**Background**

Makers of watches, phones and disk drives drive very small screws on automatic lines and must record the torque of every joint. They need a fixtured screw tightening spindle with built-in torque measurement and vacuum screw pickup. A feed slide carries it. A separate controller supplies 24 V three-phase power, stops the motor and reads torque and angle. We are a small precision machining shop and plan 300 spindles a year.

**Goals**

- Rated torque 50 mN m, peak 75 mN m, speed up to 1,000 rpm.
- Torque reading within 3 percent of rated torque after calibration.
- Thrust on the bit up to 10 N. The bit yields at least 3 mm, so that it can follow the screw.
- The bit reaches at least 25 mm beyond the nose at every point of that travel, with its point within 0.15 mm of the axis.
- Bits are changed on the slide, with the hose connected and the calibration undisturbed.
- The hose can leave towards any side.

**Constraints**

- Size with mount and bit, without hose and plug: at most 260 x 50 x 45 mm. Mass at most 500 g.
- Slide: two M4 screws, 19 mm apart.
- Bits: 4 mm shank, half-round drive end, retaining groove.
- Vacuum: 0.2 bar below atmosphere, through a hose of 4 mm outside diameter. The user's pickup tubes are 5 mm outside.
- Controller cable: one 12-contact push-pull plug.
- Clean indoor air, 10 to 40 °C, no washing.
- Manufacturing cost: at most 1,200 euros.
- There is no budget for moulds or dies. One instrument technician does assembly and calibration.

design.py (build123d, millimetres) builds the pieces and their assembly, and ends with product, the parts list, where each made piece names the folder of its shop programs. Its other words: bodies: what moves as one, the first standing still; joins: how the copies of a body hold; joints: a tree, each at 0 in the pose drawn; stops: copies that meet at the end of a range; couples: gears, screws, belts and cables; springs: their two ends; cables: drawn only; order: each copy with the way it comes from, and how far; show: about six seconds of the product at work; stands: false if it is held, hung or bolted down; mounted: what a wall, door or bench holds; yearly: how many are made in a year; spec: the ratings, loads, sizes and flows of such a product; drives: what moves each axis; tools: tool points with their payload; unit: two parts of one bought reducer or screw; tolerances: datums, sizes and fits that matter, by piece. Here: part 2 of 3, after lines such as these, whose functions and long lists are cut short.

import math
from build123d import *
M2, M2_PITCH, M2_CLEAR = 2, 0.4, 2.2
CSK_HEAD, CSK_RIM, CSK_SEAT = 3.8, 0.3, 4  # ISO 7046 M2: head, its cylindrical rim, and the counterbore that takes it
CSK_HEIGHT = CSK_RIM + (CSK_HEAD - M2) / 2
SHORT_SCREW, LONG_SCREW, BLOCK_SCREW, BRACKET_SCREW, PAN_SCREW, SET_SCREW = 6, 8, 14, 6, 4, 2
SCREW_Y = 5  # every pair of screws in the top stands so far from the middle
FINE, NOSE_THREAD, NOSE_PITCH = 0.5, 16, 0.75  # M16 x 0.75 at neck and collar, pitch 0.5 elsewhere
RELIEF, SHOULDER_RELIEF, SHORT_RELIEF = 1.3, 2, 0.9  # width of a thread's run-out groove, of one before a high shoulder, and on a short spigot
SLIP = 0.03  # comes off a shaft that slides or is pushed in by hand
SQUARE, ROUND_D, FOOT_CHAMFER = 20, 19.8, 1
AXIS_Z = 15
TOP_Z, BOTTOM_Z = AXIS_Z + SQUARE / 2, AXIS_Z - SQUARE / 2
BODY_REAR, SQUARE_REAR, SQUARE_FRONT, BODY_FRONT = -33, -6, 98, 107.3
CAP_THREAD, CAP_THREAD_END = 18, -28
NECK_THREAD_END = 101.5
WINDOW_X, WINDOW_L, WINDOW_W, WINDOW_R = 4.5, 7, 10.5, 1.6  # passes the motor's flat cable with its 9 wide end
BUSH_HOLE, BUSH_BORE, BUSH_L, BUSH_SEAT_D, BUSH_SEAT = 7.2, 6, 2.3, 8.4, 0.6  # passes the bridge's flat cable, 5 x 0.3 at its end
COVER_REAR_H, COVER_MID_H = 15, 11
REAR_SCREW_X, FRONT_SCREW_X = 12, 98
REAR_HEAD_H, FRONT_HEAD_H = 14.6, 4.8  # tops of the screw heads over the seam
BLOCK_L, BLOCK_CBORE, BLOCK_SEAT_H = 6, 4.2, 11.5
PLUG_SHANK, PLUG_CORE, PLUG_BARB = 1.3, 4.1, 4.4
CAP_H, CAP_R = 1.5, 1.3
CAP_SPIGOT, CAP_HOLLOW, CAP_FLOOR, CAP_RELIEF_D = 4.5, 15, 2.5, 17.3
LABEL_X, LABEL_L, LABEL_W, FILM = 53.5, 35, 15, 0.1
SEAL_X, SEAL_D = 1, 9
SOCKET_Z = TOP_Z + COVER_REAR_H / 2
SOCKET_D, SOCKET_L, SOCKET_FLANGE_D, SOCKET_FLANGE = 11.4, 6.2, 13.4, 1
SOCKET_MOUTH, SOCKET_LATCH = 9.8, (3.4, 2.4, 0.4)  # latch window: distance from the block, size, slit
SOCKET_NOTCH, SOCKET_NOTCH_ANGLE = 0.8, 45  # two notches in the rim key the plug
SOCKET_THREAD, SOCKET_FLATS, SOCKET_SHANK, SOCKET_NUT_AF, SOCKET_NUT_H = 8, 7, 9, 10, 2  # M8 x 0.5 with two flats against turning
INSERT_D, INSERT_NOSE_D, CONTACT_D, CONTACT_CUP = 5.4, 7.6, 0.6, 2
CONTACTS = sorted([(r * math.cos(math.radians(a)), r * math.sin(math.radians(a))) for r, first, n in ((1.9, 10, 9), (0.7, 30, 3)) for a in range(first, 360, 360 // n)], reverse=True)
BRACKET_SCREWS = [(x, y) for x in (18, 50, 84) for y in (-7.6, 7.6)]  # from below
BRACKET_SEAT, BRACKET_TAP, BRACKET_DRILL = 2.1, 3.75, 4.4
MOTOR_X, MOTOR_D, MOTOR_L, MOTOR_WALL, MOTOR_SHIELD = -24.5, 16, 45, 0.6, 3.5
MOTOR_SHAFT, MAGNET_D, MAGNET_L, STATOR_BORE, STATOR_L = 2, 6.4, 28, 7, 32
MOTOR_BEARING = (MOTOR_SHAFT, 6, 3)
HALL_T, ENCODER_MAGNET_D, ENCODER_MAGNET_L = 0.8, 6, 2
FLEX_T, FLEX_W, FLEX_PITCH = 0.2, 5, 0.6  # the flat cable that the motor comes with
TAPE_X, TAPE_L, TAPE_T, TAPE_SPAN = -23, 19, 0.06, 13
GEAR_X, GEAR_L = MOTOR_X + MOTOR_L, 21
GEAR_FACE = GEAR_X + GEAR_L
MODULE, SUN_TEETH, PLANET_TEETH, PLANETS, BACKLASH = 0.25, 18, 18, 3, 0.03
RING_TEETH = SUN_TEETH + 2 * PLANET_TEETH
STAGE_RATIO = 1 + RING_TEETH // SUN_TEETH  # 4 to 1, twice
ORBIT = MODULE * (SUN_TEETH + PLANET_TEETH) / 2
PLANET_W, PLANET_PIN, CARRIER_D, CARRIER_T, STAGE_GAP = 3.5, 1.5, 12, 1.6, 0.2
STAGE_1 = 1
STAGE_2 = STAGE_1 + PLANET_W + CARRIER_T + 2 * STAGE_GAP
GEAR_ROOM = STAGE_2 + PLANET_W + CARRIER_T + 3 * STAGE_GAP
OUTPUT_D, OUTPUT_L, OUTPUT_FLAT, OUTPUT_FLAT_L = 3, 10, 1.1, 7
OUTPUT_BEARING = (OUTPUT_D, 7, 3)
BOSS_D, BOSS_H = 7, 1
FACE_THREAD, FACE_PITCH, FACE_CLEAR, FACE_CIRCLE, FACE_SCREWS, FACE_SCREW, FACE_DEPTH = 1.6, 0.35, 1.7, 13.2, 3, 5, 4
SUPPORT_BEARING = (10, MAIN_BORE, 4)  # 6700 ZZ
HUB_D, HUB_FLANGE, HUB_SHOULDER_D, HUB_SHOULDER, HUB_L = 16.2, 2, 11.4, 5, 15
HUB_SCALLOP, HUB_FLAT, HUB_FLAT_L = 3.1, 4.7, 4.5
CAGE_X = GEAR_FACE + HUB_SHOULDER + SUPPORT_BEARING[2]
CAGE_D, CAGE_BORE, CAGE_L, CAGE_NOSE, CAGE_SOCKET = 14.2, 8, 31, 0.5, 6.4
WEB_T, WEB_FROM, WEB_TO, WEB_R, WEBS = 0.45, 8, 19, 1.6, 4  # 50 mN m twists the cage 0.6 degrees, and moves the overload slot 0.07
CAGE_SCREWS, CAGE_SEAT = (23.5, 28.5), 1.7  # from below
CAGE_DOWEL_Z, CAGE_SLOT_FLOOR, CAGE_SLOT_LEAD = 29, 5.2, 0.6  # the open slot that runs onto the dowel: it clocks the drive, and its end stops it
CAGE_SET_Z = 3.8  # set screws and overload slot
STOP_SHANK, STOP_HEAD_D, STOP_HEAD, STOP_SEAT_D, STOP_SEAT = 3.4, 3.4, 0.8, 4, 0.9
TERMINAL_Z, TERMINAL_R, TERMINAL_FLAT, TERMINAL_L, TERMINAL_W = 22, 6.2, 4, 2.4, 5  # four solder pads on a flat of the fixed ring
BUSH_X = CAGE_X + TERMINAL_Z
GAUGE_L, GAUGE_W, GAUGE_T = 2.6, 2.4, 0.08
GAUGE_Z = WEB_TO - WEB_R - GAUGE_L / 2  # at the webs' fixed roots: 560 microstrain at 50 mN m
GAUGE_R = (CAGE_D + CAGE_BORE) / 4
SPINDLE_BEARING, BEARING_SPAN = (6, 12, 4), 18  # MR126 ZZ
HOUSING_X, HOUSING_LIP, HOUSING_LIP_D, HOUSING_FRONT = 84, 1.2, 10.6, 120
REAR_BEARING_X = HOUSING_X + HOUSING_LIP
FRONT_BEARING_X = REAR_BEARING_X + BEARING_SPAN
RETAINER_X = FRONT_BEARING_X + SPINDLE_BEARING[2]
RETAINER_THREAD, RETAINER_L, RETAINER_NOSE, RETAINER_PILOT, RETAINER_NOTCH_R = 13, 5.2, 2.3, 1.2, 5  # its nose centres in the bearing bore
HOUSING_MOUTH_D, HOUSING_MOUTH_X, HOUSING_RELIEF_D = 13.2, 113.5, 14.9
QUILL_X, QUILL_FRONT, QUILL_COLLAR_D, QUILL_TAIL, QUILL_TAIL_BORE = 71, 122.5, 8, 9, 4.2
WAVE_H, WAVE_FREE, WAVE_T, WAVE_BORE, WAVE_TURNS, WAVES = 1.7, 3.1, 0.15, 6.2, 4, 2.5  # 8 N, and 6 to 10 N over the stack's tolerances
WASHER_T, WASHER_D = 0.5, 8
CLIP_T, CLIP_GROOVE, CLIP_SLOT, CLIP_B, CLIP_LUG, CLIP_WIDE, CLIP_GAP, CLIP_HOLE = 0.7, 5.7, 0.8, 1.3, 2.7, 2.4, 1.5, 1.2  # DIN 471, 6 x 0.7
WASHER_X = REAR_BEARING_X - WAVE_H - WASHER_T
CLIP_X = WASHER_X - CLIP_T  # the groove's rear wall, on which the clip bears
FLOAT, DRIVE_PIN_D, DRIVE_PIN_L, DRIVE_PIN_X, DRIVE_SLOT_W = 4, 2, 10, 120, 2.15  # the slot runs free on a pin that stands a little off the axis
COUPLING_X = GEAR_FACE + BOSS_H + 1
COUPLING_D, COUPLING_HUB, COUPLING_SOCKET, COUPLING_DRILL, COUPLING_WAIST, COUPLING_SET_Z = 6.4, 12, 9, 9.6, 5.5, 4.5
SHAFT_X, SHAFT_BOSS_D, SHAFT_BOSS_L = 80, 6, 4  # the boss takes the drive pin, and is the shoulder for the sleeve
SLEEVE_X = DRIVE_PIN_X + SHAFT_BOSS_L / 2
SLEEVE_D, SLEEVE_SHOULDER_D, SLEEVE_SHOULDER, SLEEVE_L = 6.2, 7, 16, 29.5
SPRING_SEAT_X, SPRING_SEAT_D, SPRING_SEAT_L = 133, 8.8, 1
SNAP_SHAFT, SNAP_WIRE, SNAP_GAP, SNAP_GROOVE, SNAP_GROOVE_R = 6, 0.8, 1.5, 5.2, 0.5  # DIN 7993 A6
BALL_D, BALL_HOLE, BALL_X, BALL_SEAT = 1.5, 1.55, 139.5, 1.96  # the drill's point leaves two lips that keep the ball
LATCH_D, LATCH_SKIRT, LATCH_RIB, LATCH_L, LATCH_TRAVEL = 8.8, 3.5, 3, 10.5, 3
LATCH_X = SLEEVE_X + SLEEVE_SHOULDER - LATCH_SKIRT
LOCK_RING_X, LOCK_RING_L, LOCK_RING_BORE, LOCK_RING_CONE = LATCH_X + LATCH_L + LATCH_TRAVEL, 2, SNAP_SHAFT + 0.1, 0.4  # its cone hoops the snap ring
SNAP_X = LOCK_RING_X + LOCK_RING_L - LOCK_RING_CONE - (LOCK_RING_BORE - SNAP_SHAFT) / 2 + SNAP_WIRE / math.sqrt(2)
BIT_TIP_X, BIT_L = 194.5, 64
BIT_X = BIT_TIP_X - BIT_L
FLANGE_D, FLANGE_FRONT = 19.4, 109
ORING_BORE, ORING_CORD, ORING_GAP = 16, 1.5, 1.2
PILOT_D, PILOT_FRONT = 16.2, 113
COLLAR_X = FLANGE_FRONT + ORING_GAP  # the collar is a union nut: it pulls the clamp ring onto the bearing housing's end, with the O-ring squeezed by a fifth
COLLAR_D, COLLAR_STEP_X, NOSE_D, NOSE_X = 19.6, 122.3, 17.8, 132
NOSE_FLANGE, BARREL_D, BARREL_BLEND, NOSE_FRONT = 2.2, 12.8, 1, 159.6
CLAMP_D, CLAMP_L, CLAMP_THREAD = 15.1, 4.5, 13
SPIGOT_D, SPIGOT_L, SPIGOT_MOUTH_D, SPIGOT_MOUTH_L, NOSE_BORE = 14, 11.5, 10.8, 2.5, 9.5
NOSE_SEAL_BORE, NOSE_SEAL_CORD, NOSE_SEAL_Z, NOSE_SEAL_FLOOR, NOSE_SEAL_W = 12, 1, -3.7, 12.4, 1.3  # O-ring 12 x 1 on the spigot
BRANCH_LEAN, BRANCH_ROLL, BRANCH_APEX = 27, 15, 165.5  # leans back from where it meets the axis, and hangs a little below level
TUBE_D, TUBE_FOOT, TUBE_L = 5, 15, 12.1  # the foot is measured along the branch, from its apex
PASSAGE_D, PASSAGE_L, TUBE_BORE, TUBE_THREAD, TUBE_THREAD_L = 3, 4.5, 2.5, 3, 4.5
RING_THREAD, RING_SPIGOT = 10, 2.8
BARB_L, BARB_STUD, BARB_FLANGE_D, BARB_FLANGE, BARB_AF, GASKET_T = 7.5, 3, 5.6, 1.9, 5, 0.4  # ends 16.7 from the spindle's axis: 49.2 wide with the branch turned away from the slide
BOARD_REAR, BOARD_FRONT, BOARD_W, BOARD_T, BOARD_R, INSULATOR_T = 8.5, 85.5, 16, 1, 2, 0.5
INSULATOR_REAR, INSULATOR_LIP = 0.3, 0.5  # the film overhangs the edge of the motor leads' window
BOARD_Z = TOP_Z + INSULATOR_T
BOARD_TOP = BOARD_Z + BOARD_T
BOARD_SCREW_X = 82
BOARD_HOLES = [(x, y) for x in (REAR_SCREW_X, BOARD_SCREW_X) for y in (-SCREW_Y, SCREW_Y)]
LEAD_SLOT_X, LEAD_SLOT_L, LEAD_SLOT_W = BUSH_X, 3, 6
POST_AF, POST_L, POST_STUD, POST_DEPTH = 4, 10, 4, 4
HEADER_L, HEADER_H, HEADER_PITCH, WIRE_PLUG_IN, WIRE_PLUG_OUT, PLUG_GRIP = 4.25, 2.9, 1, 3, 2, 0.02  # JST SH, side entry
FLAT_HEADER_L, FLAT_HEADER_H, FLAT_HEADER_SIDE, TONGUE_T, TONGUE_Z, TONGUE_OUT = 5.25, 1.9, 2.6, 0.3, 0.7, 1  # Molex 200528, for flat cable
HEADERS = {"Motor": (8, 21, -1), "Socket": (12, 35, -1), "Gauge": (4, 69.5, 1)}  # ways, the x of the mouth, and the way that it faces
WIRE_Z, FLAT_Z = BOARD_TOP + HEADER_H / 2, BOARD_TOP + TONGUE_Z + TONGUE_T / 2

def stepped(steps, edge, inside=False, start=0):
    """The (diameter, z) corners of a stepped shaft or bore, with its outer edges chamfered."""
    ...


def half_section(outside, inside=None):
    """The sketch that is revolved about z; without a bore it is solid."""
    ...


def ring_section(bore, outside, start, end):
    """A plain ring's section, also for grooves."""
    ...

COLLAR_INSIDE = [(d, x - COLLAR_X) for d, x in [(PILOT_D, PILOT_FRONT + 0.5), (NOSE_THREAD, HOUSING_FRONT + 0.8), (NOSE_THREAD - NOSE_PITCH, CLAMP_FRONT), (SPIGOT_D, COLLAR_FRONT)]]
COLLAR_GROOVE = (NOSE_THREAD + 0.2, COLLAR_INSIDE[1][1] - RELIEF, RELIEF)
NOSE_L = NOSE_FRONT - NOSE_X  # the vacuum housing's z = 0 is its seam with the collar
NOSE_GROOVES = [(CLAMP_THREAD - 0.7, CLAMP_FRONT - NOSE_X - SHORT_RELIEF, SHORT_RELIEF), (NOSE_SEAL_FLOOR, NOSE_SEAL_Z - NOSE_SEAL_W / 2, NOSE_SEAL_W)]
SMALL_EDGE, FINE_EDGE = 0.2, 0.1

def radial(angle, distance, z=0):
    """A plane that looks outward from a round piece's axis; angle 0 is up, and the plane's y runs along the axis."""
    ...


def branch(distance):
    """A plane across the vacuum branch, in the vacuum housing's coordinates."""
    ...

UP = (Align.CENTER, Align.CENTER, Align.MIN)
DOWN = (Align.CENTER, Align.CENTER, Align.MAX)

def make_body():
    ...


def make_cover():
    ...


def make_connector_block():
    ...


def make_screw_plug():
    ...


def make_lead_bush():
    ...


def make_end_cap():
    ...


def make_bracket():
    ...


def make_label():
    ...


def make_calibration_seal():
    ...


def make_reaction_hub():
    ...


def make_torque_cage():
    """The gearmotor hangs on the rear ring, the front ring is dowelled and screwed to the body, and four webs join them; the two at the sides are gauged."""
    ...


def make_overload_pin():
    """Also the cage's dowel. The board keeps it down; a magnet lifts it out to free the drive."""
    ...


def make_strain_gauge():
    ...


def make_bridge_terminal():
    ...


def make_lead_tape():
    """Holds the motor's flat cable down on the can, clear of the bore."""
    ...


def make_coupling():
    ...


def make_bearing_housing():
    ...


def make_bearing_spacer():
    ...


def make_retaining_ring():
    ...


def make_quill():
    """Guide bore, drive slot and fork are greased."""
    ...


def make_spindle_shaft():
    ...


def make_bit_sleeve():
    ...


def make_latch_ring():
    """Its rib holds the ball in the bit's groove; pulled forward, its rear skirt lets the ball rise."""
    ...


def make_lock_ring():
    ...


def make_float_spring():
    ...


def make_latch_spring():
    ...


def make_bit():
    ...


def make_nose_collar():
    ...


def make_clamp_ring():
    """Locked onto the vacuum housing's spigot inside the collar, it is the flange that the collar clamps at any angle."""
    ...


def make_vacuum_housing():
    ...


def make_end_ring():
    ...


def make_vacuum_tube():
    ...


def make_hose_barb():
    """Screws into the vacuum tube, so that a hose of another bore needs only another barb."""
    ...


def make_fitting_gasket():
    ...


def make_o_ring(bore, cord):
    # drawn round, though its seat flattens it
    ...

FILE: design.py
# ================================================================ gearmotor: parts of one bought unit
def teeth(count, internal=False):
    """Involute teeth of 20 degrees with a tooth on +x; internal gives the room inside a ring gear, with a gap on +x."""
    pitch = MODULE * count / 2
    base = pitch * math.cos(math.radians(20))
    root, tip = (pitch - 0.8 * MODULE, pitch + 1.25 * MODULE) if internal else (pitch - 1.25 * MODULE, pitch + MODULE)
    involute = lambda r: math.sqrt(max(r / base, 1) ** 2 - 1) - math.acos(min(base / r, 1))
    half = lambda r: (math.pi * MODULE / 2 + (BACKLASH if internal else -BACKLASH)) / (2 * pitch) + involute(pitch) - involute(r)
    flank = [(r, half(r)) for r in (root, (root + pitch) / 2 if internal else base, pitch + 0.2 * MODULE, tip)]
    tooth = [(r, -a) for r, a in flank] + flank[::-1]
    with BuildSketch() as sketch:
        Polygon(*[(r * math.cos(a + 2 * math.pi * k / count), r * math.sin(a + 2 * math.pi * k / count)) for k in range(count) for r, a in tooth], align=None)
    return sketch.sketch


def make_motor_housing():
    can, seat = MOTOR_D - 2 * MOTOR_WALL, MOTOR_BEARING[1]
    inside = [(0, 0), (0, 1), (seat, 1), (seat, MOTOR_SHIELD + 0.5), (can, MOTOR_SHIELD + 0.5), (can, MOTOR_L - MOTOR_SHIELD), (seat, MOTOR_L - MOTOR_SHIELD), (seat, MOTOR_L)]
    with BuildPart() as housing:
        revolve(half_section(stepped([(MOTOR_D, MOTOR_L)], SMALL_EDGE), inside), Axis.Z)
    return housing.part


def make_motor_stator():
    with BuildPart() as stator:
        revolve(ring_section(STATOR_BORE, MOTOR_D - 2 * MOTOR_WALL, 0, STATOR_L), Axis.Z)
    return stator.part


def make_hall_board():
    with BuildPart() as board:
        revolve(ring_section(STATOR_BORE, MOTOR_D - 2 * MOTOR_WALL, 0, HALL_T), Axis.Z)
        with Locations((0, 0, HALL_T)), PolarLocations(STATOR_BORE / 2 + 1, 3):
            Box(1.4, 2.9, 1.1, align=UP)
    return board.part


def make_encoder_magnet():
    """Magnetised across; three linear Hall sensors round it read the rotor's angle."""
    with BuildPart() as magnet:
        revolve(ring_section(MOTOR_SHAFT, ENCODER_MAGNET_D, 0, ENCODER_MAGNET_L), Axis.Z)
    return magnet.part


def make_motor_rotor():
    with BuildPart() as rotor:
        with Locations((0, 0, 1.2)):
            Cylinder(MOTOR_SHAFT / 2, MOTOR_L + STAGE_1 - 1.2, align=UP)
        with Locations((0, 0, (MOTOR_L + 2) / 2)):
            Cylinder(MAGNET_D / 2, MAGNET_L)
    return rotor.part


def make_sun_pinion():
    with BuildPart() as sun:
        extrude(teeth(SUN_TEETH), PLANET_W)
    return sun.part


def make_planet():
    with BuildPart() as planet:
        extrude(Rot(0, 0, 180 / PLANET_TEETH) * teeth(PLANET_TEETH), PLANET_W)
        Hole((PLANET_PIN + SLIP) / 2)
    return planet.part


def make_first_carrier():
    with BuildPart() as carrier:
        with Locations((0, 0, PLANET_W + STAGE_GAP)):
            Cylinder(CARRIER_D / 2, CARRIER_T, align=UP)
        with PolarLocations(ORBIT, PLANETS):
            Cylinder(PLANET_PIN / 2, PLANET_W + STAGE_GAP, align=UP)
        extrude(Pos(0, 0, PLANET_W + STAGE_GAP + CARRIER_T) * teeth(SUN_TEETH), PLANET_W + STAGE_GAP)  # the second stage's sun
    return carrier.part


def make_output_carrier():
    end = GEAR_L + OUTPUT_L - STAGE_2
    with BuildPart() as carrier:
        revolve(half_section(stepped([(CARRIER_D, PLANET_W + STAGE_GAP + CARRIER_T), (OUTPUT_D, end)], SMALL_EDGE, start=PLANET_W + STAGE_GAP)), Axis.Z)
        with PolarLocations(ORBIT, PLANETS):
            Cylinder(PLANET_PIN / 2, PLANET_W + STAGE_GAP, align=UP)
        with Locations(radial(0, OUTPUT_FLAT, end)):
            Box(OUTPUT_D, 2 * OUTPUT_FLAT_L, 1, align=UP, mode=Mode.SUBTRACT)
    return carrier.part


def make_ring_gear():
    outside = stepped([(MOTOR_D, GEAR_L), (BOSS_D - SLIP, GEAR_L + BOSS_H)], SMALL_EDGE)
    with BuildPart() as ring:
        revolve(half_section(outside, stepped([(OUTPUT_BEARING[1], GEAR_L - 1), (OUTPUT_D + 0.4, GEAR_L + BOSS_H)], FINE_EDGE, inside=True)), Axis.Z)
        extrude(Rot(0, 0, 180 / RING_TEETH) * teeth(RING_TEETH, internal=True), GEAR_ROOM, mode=Mode.SUBTRACT)
        with Locations((0, 0, GEAR_L)), PolarLocations(FACE_CIRCLE / 2, FACE_SCREWS, 90):
            Cylinder(FACE_THREAD / 2, FACE_DEPTH, align=DOWN, mode=Mode.SUBTRACT)
    return ring.part


# ================================================================ standard parts
def make_bearing(sizes):
    bore, outside, width = sizes
    with BuildPart() as bearing:
        revolve(ring_section(bore, outside, 0, width), Axis.Z)
    return bearing.part


def make_inner_ring(sizes):
    bore, outside, width = sizes
    with BuildPart() as ring:
        revolve(half_section([(bore + 0.32 * (outside - bore), z) for z in (0, width)], stepped([(bore, width)], 0.15, inside=True)), Axis.Z)
    return ring.part


def make_outer_ring(sizes):
    """With its balls and the recessed shields."""
    bore, outside, width = sizes
    lip, gap = bore + 0.72 * (outside - bore), bore + 0.32 * (outside - bore) + 0.06
    with BuildPart() as ring:
        revolve(half_section(stepped([(outside, width)], 0.15), [(lip, 0), (lip, 0.3), (gap, 0.3), (gap, width - 0.3), (lip, width - 0.3), (lip, width)]), Axis.Z)
    return ring.part


def make_wave_washer():
    """Flat wire, coiled in waves that lie crest to crest."""
    pitch = (WAVE_H - WAVE_T) / WAVE_TURNS
    wave = (pitch - WAVE_T) / 2 - 0.01
    turns = [k / 30 for k in range(30 * WAVE_TURNS + 1)]
    heights = [pitch * t + wave * math.sin(2 * math.pi * WAVES * t) for t in turns]
    rims = [Edge.make_spline([(d / 2 * math.cos(2 * math.pi * t), d / 2 * math.sin(2 * math.pi * t), z) for t, z in zip(turns, heights)]) for d in (WAVE_BORE, WASHER_D)]
    with BuildPart() as washer:
        extrude(Face.make_surface_from_curves(*rims), amount=WAVE_T, dir=(0, 0, 1))
    return washer.part


def make_support_washer():
    with BuildPart() as washer:
        revolve(ring_section(SPINDLE_BEARING[0] + 0.1, WASHER_D, 0, WASHER_T), Axis.Z)
    return washer.part


def make_circlip():
    inner, across = CLIP_GROOVE / 2, (CLIP_GAP + CLIP_WIDE) / 2
    down = math.sqrt((inner + CLIP_LUG - CLIP_HOLE) ** 2 - across**2)
    with BuildPart() as ring:
        with BuildSketch() as flat:
            with Locations((0, 0.2 * CLIP_B)):
                Circle(inner + 0.8 * CLIP_B)
            with Locations((-across, -0.6 * inner), (across, -0.6 * inner)):
                Rectangle(CLIP_WIDE, inner + CLIP_LUG, align=(Align.CENTER, Align.MAX))
            Circle(inner + CLIP_LUG, mode=Mode.INTERSECT)
            Circle(inner, mode=Mode.SUBTRACT)
            Rectangle(CLIP_GAP, inner + 2 * CLIP_LUG, align=(Align.CENTER, Align.MAX), mode=Mode.SUBTRACT)
            fillet(flat.vertices(), 0.15 * CLIP_B)
            with Locations((-across, -down), (across, -down)):
                Circle(CLIP_HOLE / 2, mode=Mode.SUBTRACT)
        extrude(amount=CLIP_T)
    return ring.part


def make_snap_ring():
    gap = math.degrees(2 * math.asin(SNAP_GAP / SNAP_SHAFT))
    with BuildPart() as ring:
        Torus(SNAP_SHAFT / 2, SNAP_WIRE / 2, major_angle=360 - gap, rotation=(0, 0, gap / 2))
    return ring.part


def make_drive_pin():
    with BuildPart() as pin:
        revolve(half_section(stepped([(DRIVE_PIN_D, DRIVE_PIN_L)], SMALL_EDGE)), Axis.Z)
    return pin.part


def make_ball():
    with BuildPart() as ball:
        Sphere(BALL_D / 2)
    return ball.part


def cross_recess(top):
    """The two crossed wedges of a size 0 recess."""
    wedge = Polygon((-1.05, top), (-0.35, top - 1), (0.35, top - 1), (1.05, top), align=None, mode=Mode.PRIVATE)
    return [Plane.XZ * wedge, Plane.YZ * wedge]


def make_countersunk_screw(length):
    wings = cross_recess(0)
    with BuildPart() as screw:
        revolve(half_section([(M2 - M2_PITCH, -length), (M2, M2_PITCH / 2 - length), (M2, -CSK_HEIGHT), (CSK_HEAD, -CSK_RIM), (CSK_HEAD, 0)]), Axis.Z)
        for wing in wings:
            extrude(wing, 0.25, both=True, mode=Mode.SUBTRACT)
    return screw.part


def make_pan_screw(length):
    wings = cross_recess(1.6)
    with BuildPart() as screw:
        revolve(half_section([(M2 - M2_PITCH, -length), (M2, M2_PITCH / 2 - length), (M2, 0), (4, 0), (4, 0.7), (2.4, 1.6)]), Axis.Z)
        for wing in wings:
            extrude(wing, 0.25, both=True, mode=Mode.SUBTRACT)
    return screw.part


def make_cap_screw(d, length, head):
    with BuildPart() as screw:
        revolve(half_section([(0.76 * d, -length), (d, 0.12 * d - length), (d, 0), (head, 0), (head, 0.9 * d), (head - 0.15 * d, d)]), Axis.Z)
        with BuildSketch(Plane.XY.offset(d)):
            RegularPolygon(1.5 / 2, 6, major_radius=False)
        extrude(amount=-0.55 * d, mode=Mode.SUBTRACT)
    return screw.part


def make_set_screw():
    with BuildPart() as screw:
        revolve(half_section([(0.76 * M2, -SET_SCREW), (M2, 0.12 * M2 - SET_SCREW), (M2, 0)]), Axis.Z)
        with BuildSketch():
            RegularPolygon(0.9 / 2, 6, major_radius=False)
        extrude(amount=-0.8, mode=Mode.SUBTRACT)
    return screw.part


def make_standoff():
    with BuildPart() as post:
        with BuildSketch():
            RegularPolygon(POST_AF / 2, 6, major_radius=False)
        extrude(amount=POST_L)
        Cylinder(M2 / 2, POST_STUD, align=DOWN)
        with Locations((0, 0, POST_L)):
            Cylinder(M2 / 2, POST_DEPTH, align=DOWN, mode=Mode.SUBTRACT)
    return post.part


# ================================================================ electrics
def make_socket_shell():
    """z = 0 is the face that seats on the connector block."""
    outside = stepped([(SOCKET_D, -SOCKET_FLANGE), (SOCKET_FLANGE_D, 0), (SOCKET_THREAD, SOCKET_SHANK)], SMALL_EDGE, start=-SOCKET_L)
    inside = stepped([(SOCKET_MOUTH, -SOCKET_FLANGE), (INSERT_D, SOCKET_SHANK)], FINE_EDGE, inside=True, start=-SOCKET_L)
    at, size, slit = SOCKET_LATCH
    with BuildPart() as shell:
        revolve(half_section(outside, inside), Axis.Z)
        with BuildSketch(radial(0, INSERT_NOSE_D / 2, -at)):
            Rectangle(size, size)
            with Locations((0, slit)):
                Rectangle(size - 2 * slit, size, mode=Mode.SUBTRACT)  # the latch's tongue
            with Locations((0, size / 2 + 0.6)):
                Rectangle(size / 2, 0.6)
        extrude(amount=SOCKET_D / 2, mode=Mode.SUBTRACT)
        with Locations(*[radial(side * SOCKET_NOTCH_ANGLE, INSERT_NOSE_D / 2, -SOCKET_L) for side in (1, -1)]):
            Box(SOCKET_NOTCH, 2 * SOCKET_NOTCH, SOCKET_D, align=UP, mode=Mode.SUBTRACT)
        with Locations(*[radial(angle, SOCKET_FLATS / 2, SOCKET_SHANK) for angle in (90, -90)]):
            Box(SOCKET_THREAD, 2 * SOCKET_SHANK, 1, align=UP, mode=Mode.SUBTRACT)
    return shell.part


def make_socket_insert():
    with BuildPart() as insert:
        revolve(half_section(stepped([(INSERT_NOSE_D, -SOCKET_FLANGE), (INSERT_D, SOCKET_SHANK)], FINE_EDGE, start=1 - SOCKET_L)), Axis.Z)
        with Locations(*CONTACTS):
            Hole(CONTACT_D / 2)
    return insert.part


def make_socket_contact():
    with BuildPart() as contact:
        with Locations((0, 0, 1.5 - SOCKET_L)):
            Cylinder(CONTACT_D / 2, SOCKET_L - 1.5 + SOCKET_SHANK + CONTACT_CUP, align=UP)
    return contact.part


def make_socket_nut():
    with BuildPart() as nut:
        with BuildSketch():
            RegularPolygon(SOCKET_NUT_AF / 2, 6, major_radius=False)
            Circle(SOCKET_THREAD / 2, mode=Mode.SUBTRACT)
        extrude(amount=SOCKET_NUT_H)
    return nut.part


def board_plan(rear):
    with BuildSketch() as plan:
        with Locations(((rear + BOARD_FRONT) / 2, 0)):
            RectangleRounded(BOARD_FRONT - rear, BOARD_W, BOARD_R)
        with Locations((LEAD_SLOT_X, 0)):
            SlotOverall(LEAD_SLOT_W, LEAD_SLOT_L, rotation=90, mode=Mode.SUBTRACT)  # the bridge's flat cable comes up here
        with Locations(*BOARD_HOLES):
            Circle(M2_CLEAR / 2, mode=Mode.SUBTRACT)
    return plan.sketch


def make_amplifier_board():
    with BuildPart() as board:
        extrude(board_plan(BOARD_REAR), BOARD_T)
    return board.part


def make_insulator():
    with BuildPart() as sheet:
        extrude(board_plan(INSULATOR_REAR), INSULATOR_T)
        with BuildSketch(), Locations((WINDOW_X, 0)):
            RectangleRounded(WINDOW_L - 2 * INSULATOR_LIP, WINDOW_W - 2 * INSULATOR_LIP, WINDOW_R - INSULATOR_LIP)
        extrude(amount=INSULATOR_T, mode=Mode.SUBTRACT)
    return sheet.part


def make_header(ways):
    """The mouth lies at x = 0."""
    with BuildPart() as header:
        Box(HEADER_L, ways * HEADER_PITCH + 2, HEADER_H, align=(Align.MIN, Align.CENTER, Align.MIN))
        with Locations((0, 0, 0.6)):
            Box(WIRE_PLUG_IN, ways * HEADER_PITCH + 0.8, HEADER_H - 1, align=(Align.MIN, Align.CENTER, Align.MIN), mode=Mode.SUBTRACT)
    return header.part


def make_wire_plug(ways):
    with BuildPart() as plug:
        with Locations((0, 0, 0.6)):
            Box(WIRE_PLUG_IN, ways * HEADER_PITCH + 0.8 + 2 * PLUG_GRIP, HEADER_H - 1, align=(Align.MIN, Align.CENTER, Align.MIN))  # friction lock
        with Locations((0, 0, 0.1)):
            Box(WIRE_PLUG_OUT, ways * HEADER_PITCH + 2, HEADER_H - 0.1, align=(Align.MAX, Align.CENTER, Align.MIN))
    return plug.part


def make_flat_header(ways):
    """The mouth lies at x = 0; its lid is drawn shut on the cable's end."""
    with BuildPart() as header:
        Box(FLAT_HEADER_L, ways * HEADER_PITCH + 2 * FLAT_HEADER_SIDE, FLAT_HEADER_H, align=(Align.MIN, Align.CENTER, Align.MIN))
        with Locations((0, 0, TONGUE_Z + TONGUE_T / 2)):
            Box(WIRE_PLUG_IN, (ways + 1) * HEADER_PITCH, TONGUE_T - PLUG_GRIP, align=(Align.MIN, Align.CENTER, Align.CENTER), mode=Mode.SUBTRACT)
    return header.part


def make_flat_plug(ways):
    """The stiffened end of a flat cable."""
    with BuildPart() as plug:
        with Locations((-TONGUE_OUT, 0, TONGUE_Z)):
            Box(TONGUE_OUT + WIRE_PLUG_IN, (ways + 1) * HEADER_PITCH, TONGUE_T, align=(Align.MIN, Align.CENTER, Align.MIN))
    return plug.part


# ================================================================ assembly
def along(x, z=AXIS_Z):
    """Lays a round piece along the spindle's axis, with its z = 0 at x."""
    return Plane((x, 0, z), x_dir=(0, 1, 0), z_dir=(1, 0, 0)).location


NOSE_PLACE = along(NOSE_X) * Rot(0, 0, 90 + BRANCH_ROLL)
FITTING_PLACE = NOSE_PLACE * branch(TUBE_FOOT + TUBE_L).location
SOCKET_PLACE = along(-BLOCK_L, SOCKET_Z)
PLANET_PLACES = [along(GEAR_X + z) * Rot(0, 0, k * 360 / PLANETS) * Pos(ORBIT, 0, 0) for z in (STAGE_1, STAGE_2) for k in range(PLANETS)]
# The gauges lie back to back on two opposite webs, in the order of the bridge's arms (+ - + -): torque adds; thrust, bending and side force cancel.
GAUGE_PLACES = [radial(face, WEB_T / 2, GAUGE_Z).location * Pos(side * GAUGE_R, 0, 0) for face, side in ((0, 1), (180, -1), (180, 1), (0, -1))]

HEADER_PLACES = {name: Pos(mouth, 0, BOARD_TOP) * Rot(0, 0, 180 * (facing > 0)) for name, (_, mouth, facing) in HEADERS.items()}

if __name__ == "__main__":
    short_screw, long_screw, pan_screw = make_countersunk_screw(SHORT_SCREW), make_countersunk_screw(LONG_SCREW), make_pan_screw(PAN_SCREW)
    block_screw, bracket_screw, face_screw = make_cap_screw(M2, BLOCK_SCREW, 3.8), make_cap_screw(M2, BRACKET_SCREW, 3.8), make_cap_screw(FACE_THREAD, FACE_SCREW, 3)
    set_screw, standoff, plug, stop_pin = make_set_screw(), make_standoff(), make_screw_plug(), make_overload_pin()
    planet, gauge, contact = make_planet(), make_strain_gauge(), make_socket_contact()
    motor_bearing, output_bearing = make_bearing(MOTOR_BEARING), make_bearing(OUTPUT_BEARING)
    inner_ring, outer_ring = make_inner_ring(SPINDLE_BEARING), make_outer_ring(SPINDLE_BEARING)
    sides = (-SCREW_Y, SCREW_Y)
    assembly = Compound(children=[
        along(0) * make_body(),  # Body-1
        Pos(0, 0, TOP_Z) * make_cover(),  # Cover-1
        Pos(-BLOCK_L / 2, 0, TOP_Z) * make_connector_block(),  # Connector block-1
        along(BODY_REAR - CAP_H) * make_end_cap(),  # End cap-1
        Pos(0, 0, 0) * make_bracket(),  # Bracket-1
        *[Pos(-BLOCK_L / 2, y, TOP_Z + COVER_REAR_H - PLUG_SHANK) * plug for y in sides],  # Screw plug
        *[Pos(-BLOCK_L / 2, y, TOP_Z + BLOCK_SEAT_H) * block_screw for y in sides],  # Block screw
        *[Pos(REAR_SCREW_X, y, TOP_Z + REAR_HEAD_H) * Rot(0, 0, 30) * short_screw for y in sides],  # Rear cover screw
        *[Pos(FRONT_SCREW_X, y, TOP_Z + FRONT_HEAD_H) * Rot(0, 0, 60) * long_screw for y in sides],  # Front cover screw
        *[Pos(x, y, BRACKET_SEAT) * Rot(180, 0, 0) * bracket_screw for x, y in BRACKET_SCREWS],  # Bracket screw
        Pos(LABEL_X, 0, TOP_Z + COVER_MID_H) * make_label(),  # Label-1
        Pos(SEAL_X, -SQUARE / 2, TOP_Z) * Rot(90, 0, 0) * make_calibration_seal(),  # Calibration seal-1
        along(MOTOR_X) * make_motor_housing(),  # Motor housing-1
        along(MOTOR_X + (MOTOR_L + 2 - STATOR_L) / 2) * make_motor_stator(),  # Motor stator-1
        along(MOTOR_X + MOTOR_SHIELD + 0.5) * make_hall_board(),  # Hall sensor board-1
        *[along(MOTOR_X + z) * motor_bearing for z in (1, MOTOR_L - MOTOR_SHIELD)],  # Motor bearing
        along(MOTOR_X) * make_motor_rotor(),  # Motor rotor-1
        along(MOTOR_X + MOTOR_SHIELD + 1) * make_encoder_magnet(),  # Encoder magnet-1
        along(TAPE_X) * make_lead_tape(),  # Lead tape-1
        along(GEAR_X) * make_ring_gear(),  # Ring gear-1
        along(GEAR_X + STAGE_1) * make_sun_pinion(),  # Sun pinion-1
        *[place * planet for place in PLANET_PLACES],  # Planet
        along(GEAR_X + STAGE_1) * make_first_carrier(),  # First carrier-1
        along(GEAR_X + STAGE_2) * make_output_carrier(),  # Output carrier-1
        *[along(GEAR_X + z) * output_bearing for z in (GEAR_ROOM + STAGE_GAP, GEAR_L - 1 - OUTPUT_BEARING[2])],  # Gearhead bearing
        along(GEAR_FACE) * make_reaction_hub(),  # Reaction hub-1
        *[along(GEAR_FACE + HUB_FLANGE) * place * face_screw for place in PolarLocations(FACE_CIRCLE / 2, FACE_SCREWS, 90)],  # Gearhead screw
        along(GEAR_FACE + HUB_SHOULDER) * make_inner_ring(SUPPORT_BEARING),  # Support bearing inner ring-1
        along(GEAR_FACE + HUB_SHOULDER) * make_outer_ring(SUPPORT_BEARING),  # Support bearing outer ring-1
        along(CAGE_X) * make_torque_cage(),  # Torque cage-1
        *[along(CAGE_X) * radial(angle, HUB_FLAT + SET_SCREW, CAGE_SET_Z).location * set_screw for angle in (90, -90)],  # Set screw
        *[Pos(CAGE_X + z, 0, BOTTOM_Z + CAGE_SEAT) * Rot(180, 0, 0) * pan_screw for z in CAGE_SCREWS],  # Cage screw
        Pos(CAGE_X + CAGE_SET_Z, 0, TOP_Z - STOP_SEAT - STOP_SHANK) * stop_pin,  # Overload pin-1
        Pos(CAGE_X + CAGE_DOWEL_Z, 0, TOP_Z - STOP_SEAT - STOP_SHANK) * stop_pin,  # Cage dowel-1
        *[along(CAGE_X) * place * gauge for place in GAUGE_PLACES],  # Strain gauge
        along(CAGE_X) * radial(0, TERMINAL_R, TERMINAL_Z).location * make_bridge_terminal(),  # Bridge terminal-1
        along(COUPLING_X) * make_coupling(),  # Coupling-1
        along(COUPLING_X) * radial(0, OUTPUT_FLAT + SET_SCREW, COUPLING_SET_Z).location * set_screw,  # Set screw-3
        along(HOUSING_X) * make_bearing_housing(),  # Bearing housing-1
        *[along(x) * inner_ring for x in (REAR_BEARING_X, FRONT_BEARING_X)],  # Spindle bearing inner ring
        *[along(x) * outer_ring for x in (REAR_BEARING_X, FRONT_BEARING_X)],  # Spindle bearing outer ring
        along(REAR_BEARING_X + SPINDLE_BEARING[2]) * make_bearing_spacer(),  # Bearing spacer-1
        along(RETAINER_X) * make_retaining_ring(),  # Retaining ring-1
        along(QUILL_X) * make_quill(),  # Quill-1
        along(REAR_BEARING_X - WAVE_H) * make_wave_washer(),  # Wave washer-1
        along(WASHER_X) * make_support_washer(),  # Support washer-1
        along(CLIP_X) * make_circlip(),  # Circlip-1
        along(SHAFT_X) * make_spindle_shaft(),  # Spindle shaft-1
        Pos(DRIVE_PIN_X, 0, AXIS_Z - DRIVE_PIN_L / 2) * make_drive_pin(),  # Drive pin-1
        along(QUILL_FRONT) * make_float_spring(),  # Float spring-1
        along(SLEEVE_X) * make_bit_sleeve(),  # Bit sleeve-1
        Pos(BALL_X, 0, AXIS_Z + (SLEEVE_D - BALL_D) / 2) * make_ball(),  # Latch ball-1
        along(LATCH_X) * make_latch_ring(),  # Latch ring-1
        along(LATCH_X + LATCH_SKIRT + LATCH_RIB) * make_latch_spring(),  # Latch spring-1
        along(LOCK_RING_X) * make_lock_ring(),  # Lock ring-1
        along(SNAP_X) * make_snap_ring(),  # Snap ring-1
        along(BIT_X) * make_bit(),  # Bit-1
        along(FLANGE_FRONT + ORING_GAP / 2) * make_o_ring(ORING_BORE, ORING_CORD),  # O-ring-1
        along(HOUSING_FRONT) * make_clamp_ring(),  # Clamp ring-1
        along(NOSE_X + NOSE_SEAL_Z) * make_o_ring((NOSE_SEAL_FLOOR + SPIGOT_D) / 2 - NOSE_SEAL_CORD, NOSE_SEAL_CORD),  # Nose O-ring-1
        along(COLLAR_X) * make_nose_collar(),  # Nose collar-1
        NOSE_PLACE * make_vacuum_housing(),  # Vacuum housing-1
        along(NOSE_FRONT - RING_SPIGOT) * Rot(0, 0, 20) * make_end_ring(),  # End ring-1
        NOSE_PLACE * branch(TUBE_FOOT).location * make_vacuum_tube(),  # Vacuum tube-1
        FITTING_PLACE * make_hose_barb(),  # Hose barb-1
        FITTING_PLACE * make_fitting_gasket(),  # Fitting gasket-1
        SOCKET_PLACE * make_socket_shell(),  # Socket shell-1
        SOCKET_PLACE * make_socket_insert(),  # Socket insert-1
        *[SOCKET_PLACE * Pos(u, v, 0) * contact for u, v in CONTACTS],  # Socket contact
        along(0, SOCKET_Z) * make_socket_nut(),  # Socket nut-1
        Pos(BUSH_X, 0, TOP_Z - BUSH_L) * make_lead_bush(),  # Lead bush-1
        Pos(0, 0, TOP_Z) * make_insulator(),  # Insulator-1
        Pos(0, 0, BOARD_Z) * make_amplifier_board(),  # Amplifier board-1
        *[Pos(REAR_SCREW_X, y, BOARD_TOP) * standoff for y in sides],  # Standoff
        *[Pos(BOARD_SCREW_X, y, BOARD_TOP) * pan_screw for y in sides],  # Board screw
        HEADER_PLACES["Motor"] * make_flat_header(HEADERS["Motor"][0]),  # Motor header-1
        HEADER_PLACES["Motor"] * make_flat_plug(HEADERS["Motor"][0]),  # Motor plug-1
        HEADER_PLACES["Socket"] * make_header(HEADERS["Socket"][0]),  # Socket header-1
        HEADER_PLACES["Socket"] * make_wire_plug(HEADERS["Socket"][0]),  # Socket plug-1
        HEADER_PLACES["Gauge"] * make_flat_header(HEADERS["Gauge"][0]),  # Gauge header-1
        HEADER_PLACES["Gauge"] * make_flat_plug(HEADERS["Gauge"][0]),  # Gauge plug-1
    ])


# ================================================================ product
def copies(name, count):
    return [f"{name}-{k + 1}" for k in range(count)]


def thread(male, d, pitch, start, end):
    """Between two points, or two places on the piece's axis."""
    ends = [[0, 0, p] if isinstance(p, (int, float)) else list(p) for p in (start, end)]
    return {"male": male, "d": d, "pitch": pitch, "from": ends[0], "to": ends[1]}


def made(name, material, finish, *threads):
    return {name: {"folder": name.lower().replace(" ", "_"), "material": material, "finish": finish, **({"threads": list(threads)} if threads else {})}}


def unit(what, material, finish, grams, **more):
    return {"bought": what, "material": material, "finish": finish, "grams": grams, **more}


def bore(d, z, size, **more):
    return {"at": [0, 0, z], "d": d, "size": size, **more}


def shaft(d, z, size, **more):
    return {"at": [d / 2, 0, z], "size": size, **more}


def face(at, place):
    return {"at": list(at), "place": place}


def countersunk(length):
    return unit(f"countersunk cross-head screw ISO 7046 M2 x {length}, A2", "stainless steel 304", "stainless steel", 0.03 * length, threads=[thread(True, M2, M2_PITCH, -CSK_HEIGHT, -length)])


def put(names, way=None, travel=None):
    step = {"put": [names] if isinstance(names, str) else names}
    return {**step, "from": list(way), "travel": travel} if way else step


def wire(d, colour, *points):
    return {"d": d, "finish": f"{colour} plastic", "through": [["frame", list(at), list(way)] for at, way in points]}


FORWARD, BACK, UPWARD, DOWNWARD = (1, 0, 0), (-1, 0, 0), (0, 0, 1), (0, 0, -1)
ON_AXIS = [0, 0, AXIS_Z]
ALUMINIUM, STAINLESS, SATIN, BRIGHT = "aluminium 6061-T6", "stainless steel 303", "#b2b5bd satin aluminium", "stainless steel"
NOSE_STEEL = "#9d9892 polished stainless steel"
GEARMOTOR = "brushless servo motor 16 x 45, 24 V, 15 W, 4 mN m, analogue Hall encoder 1024 steps, flat cable, with planetary gearbox 16:1"
SOCKET = "push-pull panel socket, 12 contacts, 1 A, shell 11.4, M8 x 0.5 with flats"
WAYS = ["reference", "torque", "+5 V", "ground", "Hall A", "Hall B", "Hall C", "phase U", "phase V", "phase W", "SCL", "SDA"]
COLOURS = ["white", "grey", "red", "black", "green", "blue", "purple", "brown", "orange", "yellow", "pink", "teal"]
BRIDGE_CORNERS = [3, 2, 0, 1]  # the terminal's pads, round the bridge: supply, signal +, ground, signal -


def way_y(header, k):
    ways, _, facing = HEADERS[header]
    return (k - (ways - 1) / 2) * HEADER_PITCH * facing


def flat_mouth(header, k):
    _, mouth, facing = HEADERS[header]
    return (mouth + facing * TONGUE_OUT, way_y(header, k), FLAT_Z), (-facing, 0, 0)


def motor_lead(k):
    """One track of the motor's flat cable: folded forward, taped to the can, and up through the window in a free loop that takes no torque."""
    y = way_y("Motor", k) * FLEX_PITCH / HEADER_PITCH
    lying = AXIS_Z + math.sqrt(((MOTOR_D + FLEX_T) / 2) ** 2 - y**2)
    return wire(FLEX_T, "#c8781e", ((MOTOR_X, y, lying - 3), BACK), ((MOTOR_X - 1.5, y, lying - 1.5), UPWARD), ((MOTOR_X, y, lying), FORWARD), ((WINDOW_X - WINDOW_L / 2, y, lying), FORWARD),
                ((WINDOW_X, y, TOP_Z + 1), UPWARD), ((BOARD_REAR, y, BOARD_TOP + 2.5), FORWARD), ((REAR_SCREW_X + 2, y, BOARD_TOP + 1.5), (1, 0, -0.2)), flat_mouth("Motor", k))


def socket_lead(k):
    (u, v), y = CONTACTS[k], way_y("Socket", k)
    return wire(0.5, COLOURS[k], ((SOCKET_SHANK + CONTACT_CUP - BLOCK_L, u, SOCKET_Z + v), FORWARD), ((REAR_SCREW_X + 2, u, SOCKET_Z - 0.5 + 0.8 * v), FORWARD),
                ((HEADERS["Motor"][1] + HEADER_L, 0.9 * y, WIRE_Z + 2.8), (1, 0, -0.2)), ((HEADERS["Socket"][1] - WIRE_PLUG_OUT, y, WIRE_Z), FORWARD))


def gauge_wire(k, tab):
    """Enamelled wire from a gauge's tab, round the fixed ring, to the terminal's pad that it shares with its neighbour."""
    start = (along(CAGE_X) * GAUGE_PLACES[k] * Pos(0.5 - tab, GAUGE_L / 2 - 0.3, GAUGE_T)).position
    side, upper = math.copysign(1, start.Y), start.Z > AXIS_Z
    x, r = CAGE_X + WEB_TO + 0.5 + 0.2 * (tab + 2 * upper), CAGE_D / 2 + 0.15
    on_ring = lambda x, a: (x, side * r * math.sin(math.radians(a)), AXIS_Z + r * math.cos(math.radians(a)))
    rising = lambda a: (0, -side * math.cos(math.radians(a)), math.sin(math.radians(a)))
    angles = (60, 40) if upper else (90, 65, 40)
    pad = (BUSH_X - 0.6, way_y("Gauge", BRIDGE_CORNERS[(k + tab) % 4]), AXIS_Z + TERMINAL_R + FILM)
    return wire(0.12, "#b5562a", (start, (0, side, 1 if upper else -1)), (on_ring(CAGE_X + WEB_TO - 0.6, 75 if upper else 105), FORWARD),
                *[(on_ring(x, a), rising(a)) for a in angles], (pad, (0.3, -side, -0.6)))


def bridge_lead(k):
    """One core of the flat cable that is soldered to the terminal; it rises straight up through the bush."""
    x, y = BUSH_X + 0.6, way_y("Gauge", k)
    return wire(FLEX_T, "white", ((x, y, AXIS_Z + TERMINAL_R + FILM), UPWARD), ((x, y, BOARD_TOP - 0.6), UPWARD), flat_mouth("Gauge", k))


GEARMOTOR_PARTS = ["Motor housing-1", "Motor stator-1", "Hall sensor board-1", *copies("Motor bearing", 2), "Motor rotor-1", "Encoder magnet-1", "Ring gear-1", "Sun pinion-1", *copies("Planet", 6), "First carrier-1", "Output carrier-1", *copies("Gearhead bearing", 2)]
BRANCH_WAY = tuple(FITTING_PLACE.z_axis.direction)

product = {
    "name": "Transducerized screw tightening spindle, 50 mN m, with vacuum nose and bracket",
    "yearly": 300,
    "pieces": {
        **made("Body", ALUMINIUM, SATIN, thread(False, CAP_THREAD, FINE, BODY_REAR, CAP_THREAD_END), thread(False, NOSE_THREAD, NOSE_PITCH, BODY_FRONT, NECK_THREAD_END)),
        **made("Cover", ALUMINIUM, SATIN),
        **made("Connector block", ALUMINIUM, SATIN),
        **made("End cap", ALUMINIUM, SATIN, thread(True, CAP_THREAD, FINE, CAP_H + RELIEF, CAP_H + CAP_SPIGOT)),
        **made("Bracket", "steel C45", "#9c8a70 nickel"),
        **made("Screw plug", "acetal (POM)", "black plastic"),
        **made("Lead bush", "acetal (POM)", "black plastic"),
        **made("Reaction hub", "aluminium 7075-T6", "aluminium"),
        **made("Torque cage", "aluminium 7075-T6", "aluminium"),
        **made("Overload pin", "stainless steel 420", BRIGHT),
        "Cage dowel": {"folder": "overload_pin", "material": "stainless steel 420", "finish": BRIGHT},
        **made("Coupling", STAINLESS, BRIGHT),
        **made("Bearing housing", STAINLESS, NOSE_STEEL, thread(True, NOSE_THREAD, NOSE_PITCH, NECK_THREAD_END - HOUSING_X, BODY_FRONT - SHOULDER_RELIEF - HOUSING_X),
               thread(True, NOSE_THREAD, NOSE_PITCH, PILOT_FRONT + RELIEF - HOUSING_X, HOUSING_FRONT - HOUSING_X), thread(False, RETAINER_THREAD, FINE, HOUSING_MOUTH_X - HOUSING_X, RETAINER_X + RETAINER_NOSE - HOUSING_X)),
        **made("Bearing spacer", STAINLESS, BRIGHT),
        **made("Retaining ring", "brass C360", "brass", thread(True, RETAINER_THREAD, FINE, RETAINER_NOSE, RETAINER_L)),
        **made("Quill", "phosphor bronze", "bronze"),
        **made("Spindle shaft", "stainless steel 420", "ground steel"),
        **made("Bit sleeve", "stainless steel 420", BRIGHT),
        **made("Latch ring", "stainless steel 420", BRIGHT),
        **made("Lock ring", "stainless steel 420", BRIGHT),
        **made("Float spring", "spring steel", "steel"),
        **made("Latch spring", "spring steel", "steel"),
        **made("Bit", "tool steel O1", "#544b42 steel"),
        **made("Nose collar", STAINLESS, NOSE_STEEL, thread(False, NOSE_THREAD, NOSE_PITCH, COLLAR_INSIDE[0][1], COLLAR_GROOVE[1])),
        **made("Clamp ring", "brass C360", "brass", thread(False, CLAMP_THREAD, FINE, 0, CLAMP_L)),
        **made("Vacuum housing", STAINLESS, NOSE_STEEL, thread(True, CLAMP_THREAD, FINE, -SPIGOT_L, NOSE_GROOVES[0][1]), thread(False, RING_THREAD, FINE, NOSE_L, NOSE_L - RING_SPIGOT - 0.4)),
        **made("End ring", STAINLESS, NOSE_STEEL, thread(True, RING_THREAD, FINE, 0, RING_SPIGOT - SHORT_RELIEF)),
        **made("Vacuum tube", STAINLESS, NOSE_STEEL),
        **made("Hose barb", "brass C360", "brass", thread(True, TUBE_THREAD, FINE, 0, -BARB_STUD)),
        **made("Amplifier board", "FR4", "green plastic"),
        **made("Insulator", "PET", "white plastic"),
        "Motor housing": unit(GEARMOTOR, "stainless steel", "blackened steel", 12),
        "Motor stator": unit(GEARMOTOR, "copper and electrical steel", "copper", 20),
        "Hall sensor board": unit(GEARMOTOR, "FR4", "green plastic", 0.3),
        "Motor bearing": unit(GEARMOTOR, "bearing steel", "steel", 0.35),
        "Motor rotor": unit(GEARMOTOR, "NdFeB on a steel shaft", "nickel", 7),
        "Encoder magnet": unit(GEARMOTOR, "NdFeB", "nickel", 0.4),
        "Ring gear": unit(GEARMOTOR, "steel", "steel", 15, threads=[thread(False, FACE_THREAD, FACE_PITCH, p.position + (0, 0, GEAR_L), p.position + (0, 0, GEAR_L - FACE_DEPTH)) for p in PolarLocations(FACE_CIRCLE / 2, FACE_SCREWS, 90)]),
        "Sun pinion": unit(GEARMOTOR, "hardened steel", "steel", 0.4),
        "Planet": unit(GEARMOTOR, "hardened steel", "blackened steel", 0.35),
        "First carrier": unit(GEARMOTOR, "hardened steel", "steel", 2),
        "Output carrier": unit(GEARMOTOR, "hardened steel", "steel", 2.6),
        "Gearhead bearing": unit(GEARMOTOR, "bearing steel", "steel", 0.45),
        "Support bearing inner ring": unit("ball bearing 6700 ZZ, 10 x 15 x 4, oiled", "bearing steel", "steel", 0.7),
        "Support bearing outer ring": unit("ball bearing 6700 ZZ, 10 x 15 x 4, oiled", "bearing steel", "steel", 1.2),
        "Spindle bearing inner ring": unit("ball bearing MR126 ZZ, 6 x 12 x 4, oiled", "bearing steel", "steel", 0.55),
        "Spindle bearing outer ring": unit("ball bearing MR126 ZZ, 6 x 12 x 4, oiled", "bearing steel", "steel", 1.1),
        "Wave washer": unit(f"multi-turn wave spring washer {WAVE_BORE} x {WASHER_D} x {WAVE_T}, free height {WAVE_FREE}, 8 N at {WAVE_H}", "spring steel", "bright steel", 0.09, flexible=True),
        "Support washer": unit("shim ring 6 x 8 x 0.5, steel", "steel", "steel", 0.08),
        "Circlip": unit("shaft circlip DIN 471 6 x 0.7, groove 5.7 x 0.8", "spring steel", "blackened spring steel", 0.14, flexible=True),
        "Snap ring": unit("round wire snap ring DIN 7993 A6, on a shaft 6, wire 0.8", "spring steel", "steel", 0.07, flexible=True),
        "Drive pin": unit("hardened dowel pin 2 m6 x 10, steel, ISO 8734", "hardened steel, 60 HRC", "ground steel", 0.25),
        "Latch ball": {"bought": f"BALL {BALL_D}"},
        "O-ring": {"bought": f"ORING {ORING_BORE}x{ORING_CORD}", "material": "rubber NBR", "finish": "black rubber"},
        "Nose O-ring": {"bought": f"ORING {NOSE_SEAL_BORE}x{NOSE_SEAL_CORD}", "material": "rubber NBR", "finish": "black rubber"},
        "Strain gauge": unit(f"foil strain gauge 1000 ohm, {GAUGE_L} x {GAUGE_W}, on polyimide", "polyimide", "#c8781e plastic", 0.001),
        "Bridge terminal": unit(f"bondable solder terminal, 4 pads, {TERMINAL_W} x {TERMINAL_L}", "copper on polyimide", "copper", 0.003),
        "Lead tape": unit(f"self-adhesive polyimide tape, {TAPE_L} wide", "polyimide", "#c8781e plastic", 0.025),
        "Fitting gasket": unit(f"flat gasket for an M3 thread, {TUBE_THREAD} x {TUBE_D + 0.6} x {GASKET_T}, NBR", "rubber NBR", "black rubber", 0.02),
        "Socket shell": unit(SOCKET, "brass", "nickel", 3, threads=[thread(True, SOCKET_THREAD, FINE, BLOCK_L - 2, SOCKET_SHANK)]),
        "Socket insert": unit(SOCKET, "PBT", "black plastic", 0.5),
        "Socket contact": unit(SOCKET, "brass", "gold", 0.04),
        "Socket nut": unit("panel nut M8 x 0.5, 10 across flats, brass", "brass", "nickel", 0.6, threads=[thread(False, SOCKET_THREAD, FINE, 0, SOCKET_NUT_H)]),
        "Standoff": unit("male-female hexagon standoff M2 x 10 + 4, 4 across flats, brass", "brass", "brass", 1.1, threads=[thread(True, M2, M2_PITCH, 0, -POST_STUD), thread(False, M2, M2_PITCH, POST_L, POST_L - POST_DEPTH)]),
        "Socket header": unit("JST SH header connector, 12 ways, side entry, 1 A", "PA", "#e8e0c8 plastic", 0.24),
        "Socket plug": unit("JST SH crimp plug connector, 12 ways, keyed, 1 A", "PBT", "white plastic", 0.18),
        **{f"{name} header": unit(f"Molex 200528 flat cable connector, {HEADERS[name][0]} ways, pitch 1, flip lock, 1 A", "LCP", "#e8e0c8 plastic", 0.15 + 0.015 * HEADERS[name][0]) for name in ("Motor", "Gauge")},
        "Motor plug": unit("contact end of the motor's flat cable, 8 ways, pitch 1, 1 A", "polyimide", "#c8781e plastic", 0.02),
        "Gauge plug": unit("contact end of a flat flexible cable, 4 ways, pitch 1, 15 long, 1 A", "PET", "blue plastic", 0.01),
        "Label": unit("self-adhesive polyester label 35 x 15", "PET", "#dcdcc8 plastic", 0.07),
        "Calibration seal": unit("self-adhesive tamper-evident label, 9 round", "PET", "#dedee2 plastic", 0.01),
        "Rear cover screw": countersunk(SHORT_SCREW),
        "Cage screw": {"bought": f"ISO7045 M2x{PAN_SCREW}"},
        "Front cover screw": countersunk(LONG_SCREW),
        "Bracket screw": {"bought": f"ISO4762 M2x{BRACKET_SCREW}"},
        "Block screw": {"bought": f"ISO4762 M2x{BLOCK_SCREW}"},
        "Gearhead screw": {"bought": f"ISO4762 M1.6x{FACE_SCREW}"},
        "Board screw": {"bought": f"ISO7045 M2x{PAN_SCREW}"},
        "Set screw": {"bought": f"ISO4026 M2x{SET_SCREW}"},
    },
    "bodies": {
        "frame": ["Body-1"],  # with gearmotor, hub and the cage's rear ring, which twist 0.6 degrees on the webs at rated torque
        "spindle": ["Output carrier-1", "Coupling-1", "Set screw-3", "Quill-1", *copies("Spindle bearing inner ring", 2), "Wave washer-1", "Support washer-1", "Circlip-1"],
        "bit": ["Spindle shaft-1", "Drive pin-1", "Bit sleeve-1", "Latch ball-1", "Lock ring-1", "Snap ring-1", "Bit-1", "Float spring-1", "Latch spring-1"],  # the ball rises 0.4 to free the bit
        "latch": ["Latch ring-1"],
        "rotor": ["Motor rotor-1", "Encoder magnet-1", "Sun pinion-1"],
        "carrier": ["First carrier-1"],
        **{f"planet {k + 1}": [f"Planet-{k + 1}"] for k in range(2 * PLANETS)},
    },
    "joins": [
        ["Bit sleeve-1", "Spindle shaft-1", "press"],
        ["Drive pin-1", "Spindle shaft-1", "glue"],  # retaining compound only keeps it in place: the torque bears on the hole's walls
        ["Socket insert-1", "Socket shell-1", "press"],
        *[[contact, "Socket insert-1", "press"] for contact in copies("Socket contact", 12)],
        *[[plug, "Connector block-1", "press"] for plug in copies("Screw plug", 2)],
        *[[gauge, "Torque cage-1", "glue"] for gauge in [*copies("Strain gauge", 4), "Bridge terminal-1"]],  # heat-cured epoxy, and a coat of silicone
        ["Lead tape-1", "Motor housing-1", "glue"],
        ["Vacuum tube-1", "Vacuum housing-1", "solder"],  # silver braze, by torch
        ["Label-1", "Cover-1", "glue"], ["Calibration seal-1", "Cover-1", "glue"],
        *[[f"{name} header-1", "Amplifier board-1", "solder"] for name in HEADERS],
        *[[f"{name} plug-1", f"{name} header-1", "press"] for name in HEADERS],  # friction and flip locks, parted by hand
    ],
    "joints": [
        {"name": "spindle", "type": "hinge", "on": "frame", "moves": "spindle", "at": [FRONT_BEARING_X, 0, AXIS_Z], "axis": FORWARD},
        {"name": "float", "type": "slide", "on": "spindle", "moves": "bit", "at": [QUILL_FRONT, 0, AXIS_Z], "axis": BACK, "range": [0, FLOAT]},
        {"name": "latch", "type": "slide", "on": "bit", "moves": "latch", "at": [BALL_X, 0, AXIS_Z], "axis": FORWARD, "range": [0, LATCH_TRAVEL]},
        {"name": "rotor", "type": "hinge", "on": "frame", "moves": "rotor", "at": ON_AXIS, "axis": FORWARD},
        {"name": "carrier", "type": "hinge", "on": "frame", "moves": "carrier", "at": [GEAR_X + STAGE_2, 0, AXIS_Z], "axis": FORWARD},
        *[{"name": f"planet {k + 1}", "type": "hinge", "on": "carrier" if k < PLANETS else "spindle", "moves": f"planet {k + 1}", "at": list(place.position), "axis": FORWARD} for k, place in enumerate(PLANET_PLACES)],
    ],
    "stops": [
        {"joint": "float", "at": 0, "between": ["Drive pin-1", "Quill-1"]}, {"joint": "float", "at": FLOAT, "between": ["Drive pin-1", "Quill-1"]},
        {"joint": "latch", "at": 0, "between": ["Latch ring-1", "Bit sleeve-1"]}, {"joint": "latch", "at": LATCH_TRAVEL, "between": ["Latch ring-1", "Lock ring-1"]},
    ],
    "couples": [
        {"follows": "carrier", "drive": "spindle", "ratio": STAGE_RATIO, "between": ["First carrier-1", "Output carrier-1"], "unit": True},
        {"follows": "rotor", "drive": "carrier", "ratio": STAGE_RATIO, "between": ["Sun pinion-1", "First carrier-1"], "unit": True},
        *[{"follows": f"planet {k + 1}", "drive": drive, "ratio": -RING_TEETH / PLANET_TEETH, "between": [f"Planet-{k + 1}", carrier], "unit": True}
          for k, (drive, carrier) in enumerate(PLANETS * [("carrier", "First carrier-1")] + PLANETS * [("spindle", "Output carrier-1")])],
    ],
    "springs": [
        {"copy": "Float spring-1", "from": ["spindle", [QUILL_FRONT, 0, AXIS_Z]], "to": ["bit", [SPRING_SEAT_X, 0, AXIS_Z]]},
        {"copy": "Latch spring-1", "from": ["latch", [LATCH_X + LATCH_SKIRT + LATCH_RIB, 0, AXIS_Z]], "to": ["bit", [LOCK_RING_X, 0, AXIS_Z]]},
    ],
    "drives": [{"joint": "spindle", "by": ["Motor stator-1", "Motor rotor-1"], "rated": 0.05, "peak": 0.075, "speed": 6000, "brake": False}],
    "tools": [{"on": "Bit-1", "at": [BIT_TIP_X, 0, AXIS_Z], "payload_kg": 0.001}],
    # All supplies come from the separate controller, which limits and fuses them, through the 12-way socket, its leads and header J1:
    #   24 V, three phases, 0.35 A rated and 0.55 A peak, from the controller's bridge: J1.8-10 to J2.6-8, the motor's flat cable to the stator.
    #     The controller brakes the motor electrically, and the cell's stop button takes this rail away.
    #   5 V, 35 mA: J1.3-4 to the encoder (J2.1-2), and through a filter to the gauge bridge (J3.4, J3.1), amplifier and memory.
    #   Encoder: three sine waves, Hall A, B, C, by the flat cable to J2.3-5, on to J1.5-7 and the controller's analogue inputs.
    #     They commutate the motor and give its angle in 1024 steps a turn: 0.02 degrees at the bit.
    #   Four gauges: eight wires to the bridge terminal, a flat cable to J3, zero resistors R11-12, amplifier U1, reference and torque on J1.1-2.
    #   Calibration memory U3: J1.11-12.
    "cables": [*[motor_lead(k) for k in range(HEADERS["Motor"][0])], *[socket_lead(k) for k in range(len(WAYS))],
               *[gauge_wire(k, tab) for k in range(4) for tab in (0, 1)], *[bridge_lead(k) for k in range(HEADERS["Gauge"][0])]],

    # Set screws, gearhead, cage and bracket screws, retaining ring, clamp ring and bearing housing take thread lock.
    # The quill's guide bore, drive slot and fork, the latch and the collar's thread take light PTFE grease.
    # The sleeve is pressed on the bench, with the shaft's boss on a bored anvil, before the spindle meets its bearings.
    # The drive is pushed in by hand after the cartridge: the bit is turned until the blade finds the fork, and the cage runs onto its dowel.
    "order": [
        {"group": "transducer", "steps": [put("Torque cage-1"), put(["Strain gauge-1", "Strain gauge-4", "Bridge terminal-1"], UPWARD, 10), put(["Strain gauge-2", "Strain gauge-3"], DOWNWARD, 10)]},
        {"group": "drive", "steps": [
            put(GEARMOTOR_PARTS), put("Lead tape-1", UPWARD, 6), put("Coupling-1", FORWARD, 12), put("Set screw-3", UPWARD, 6), put("Reaction hub-1", FORWARD, 37), put(copies("Gearhead screw", 3), FORWARD, 40),
            put(["Support bearing inner ring-1", "Support bearing outer ring-1"], FORWARD, 30), put("@transducer", FORWARD, 28), put("Set screw-1", (0, -1, 0), 6), put("Set screw-2", (0, 1, 0), 6)]},
        {"group": "bit holder", "steps": [
            put("Spindle shaft-1"), put("Bit sleeve-1", FORWARD, 16), put("Bit-1", FORWARD, 24), put("Latch ball-1", UPWARD, 5), put("Latch ring-1", FORWARD, 62),
            put("Latch spring-1", FORWARD, 56), put("Lock ring-1", FORWARD, 50), put("Snap ring-1", FORWARD, 48), put("Float spring-1", BACK, 56), put("Quill-1", BACK, 46), put("Drive pin-1", UPWARD, 12)]},
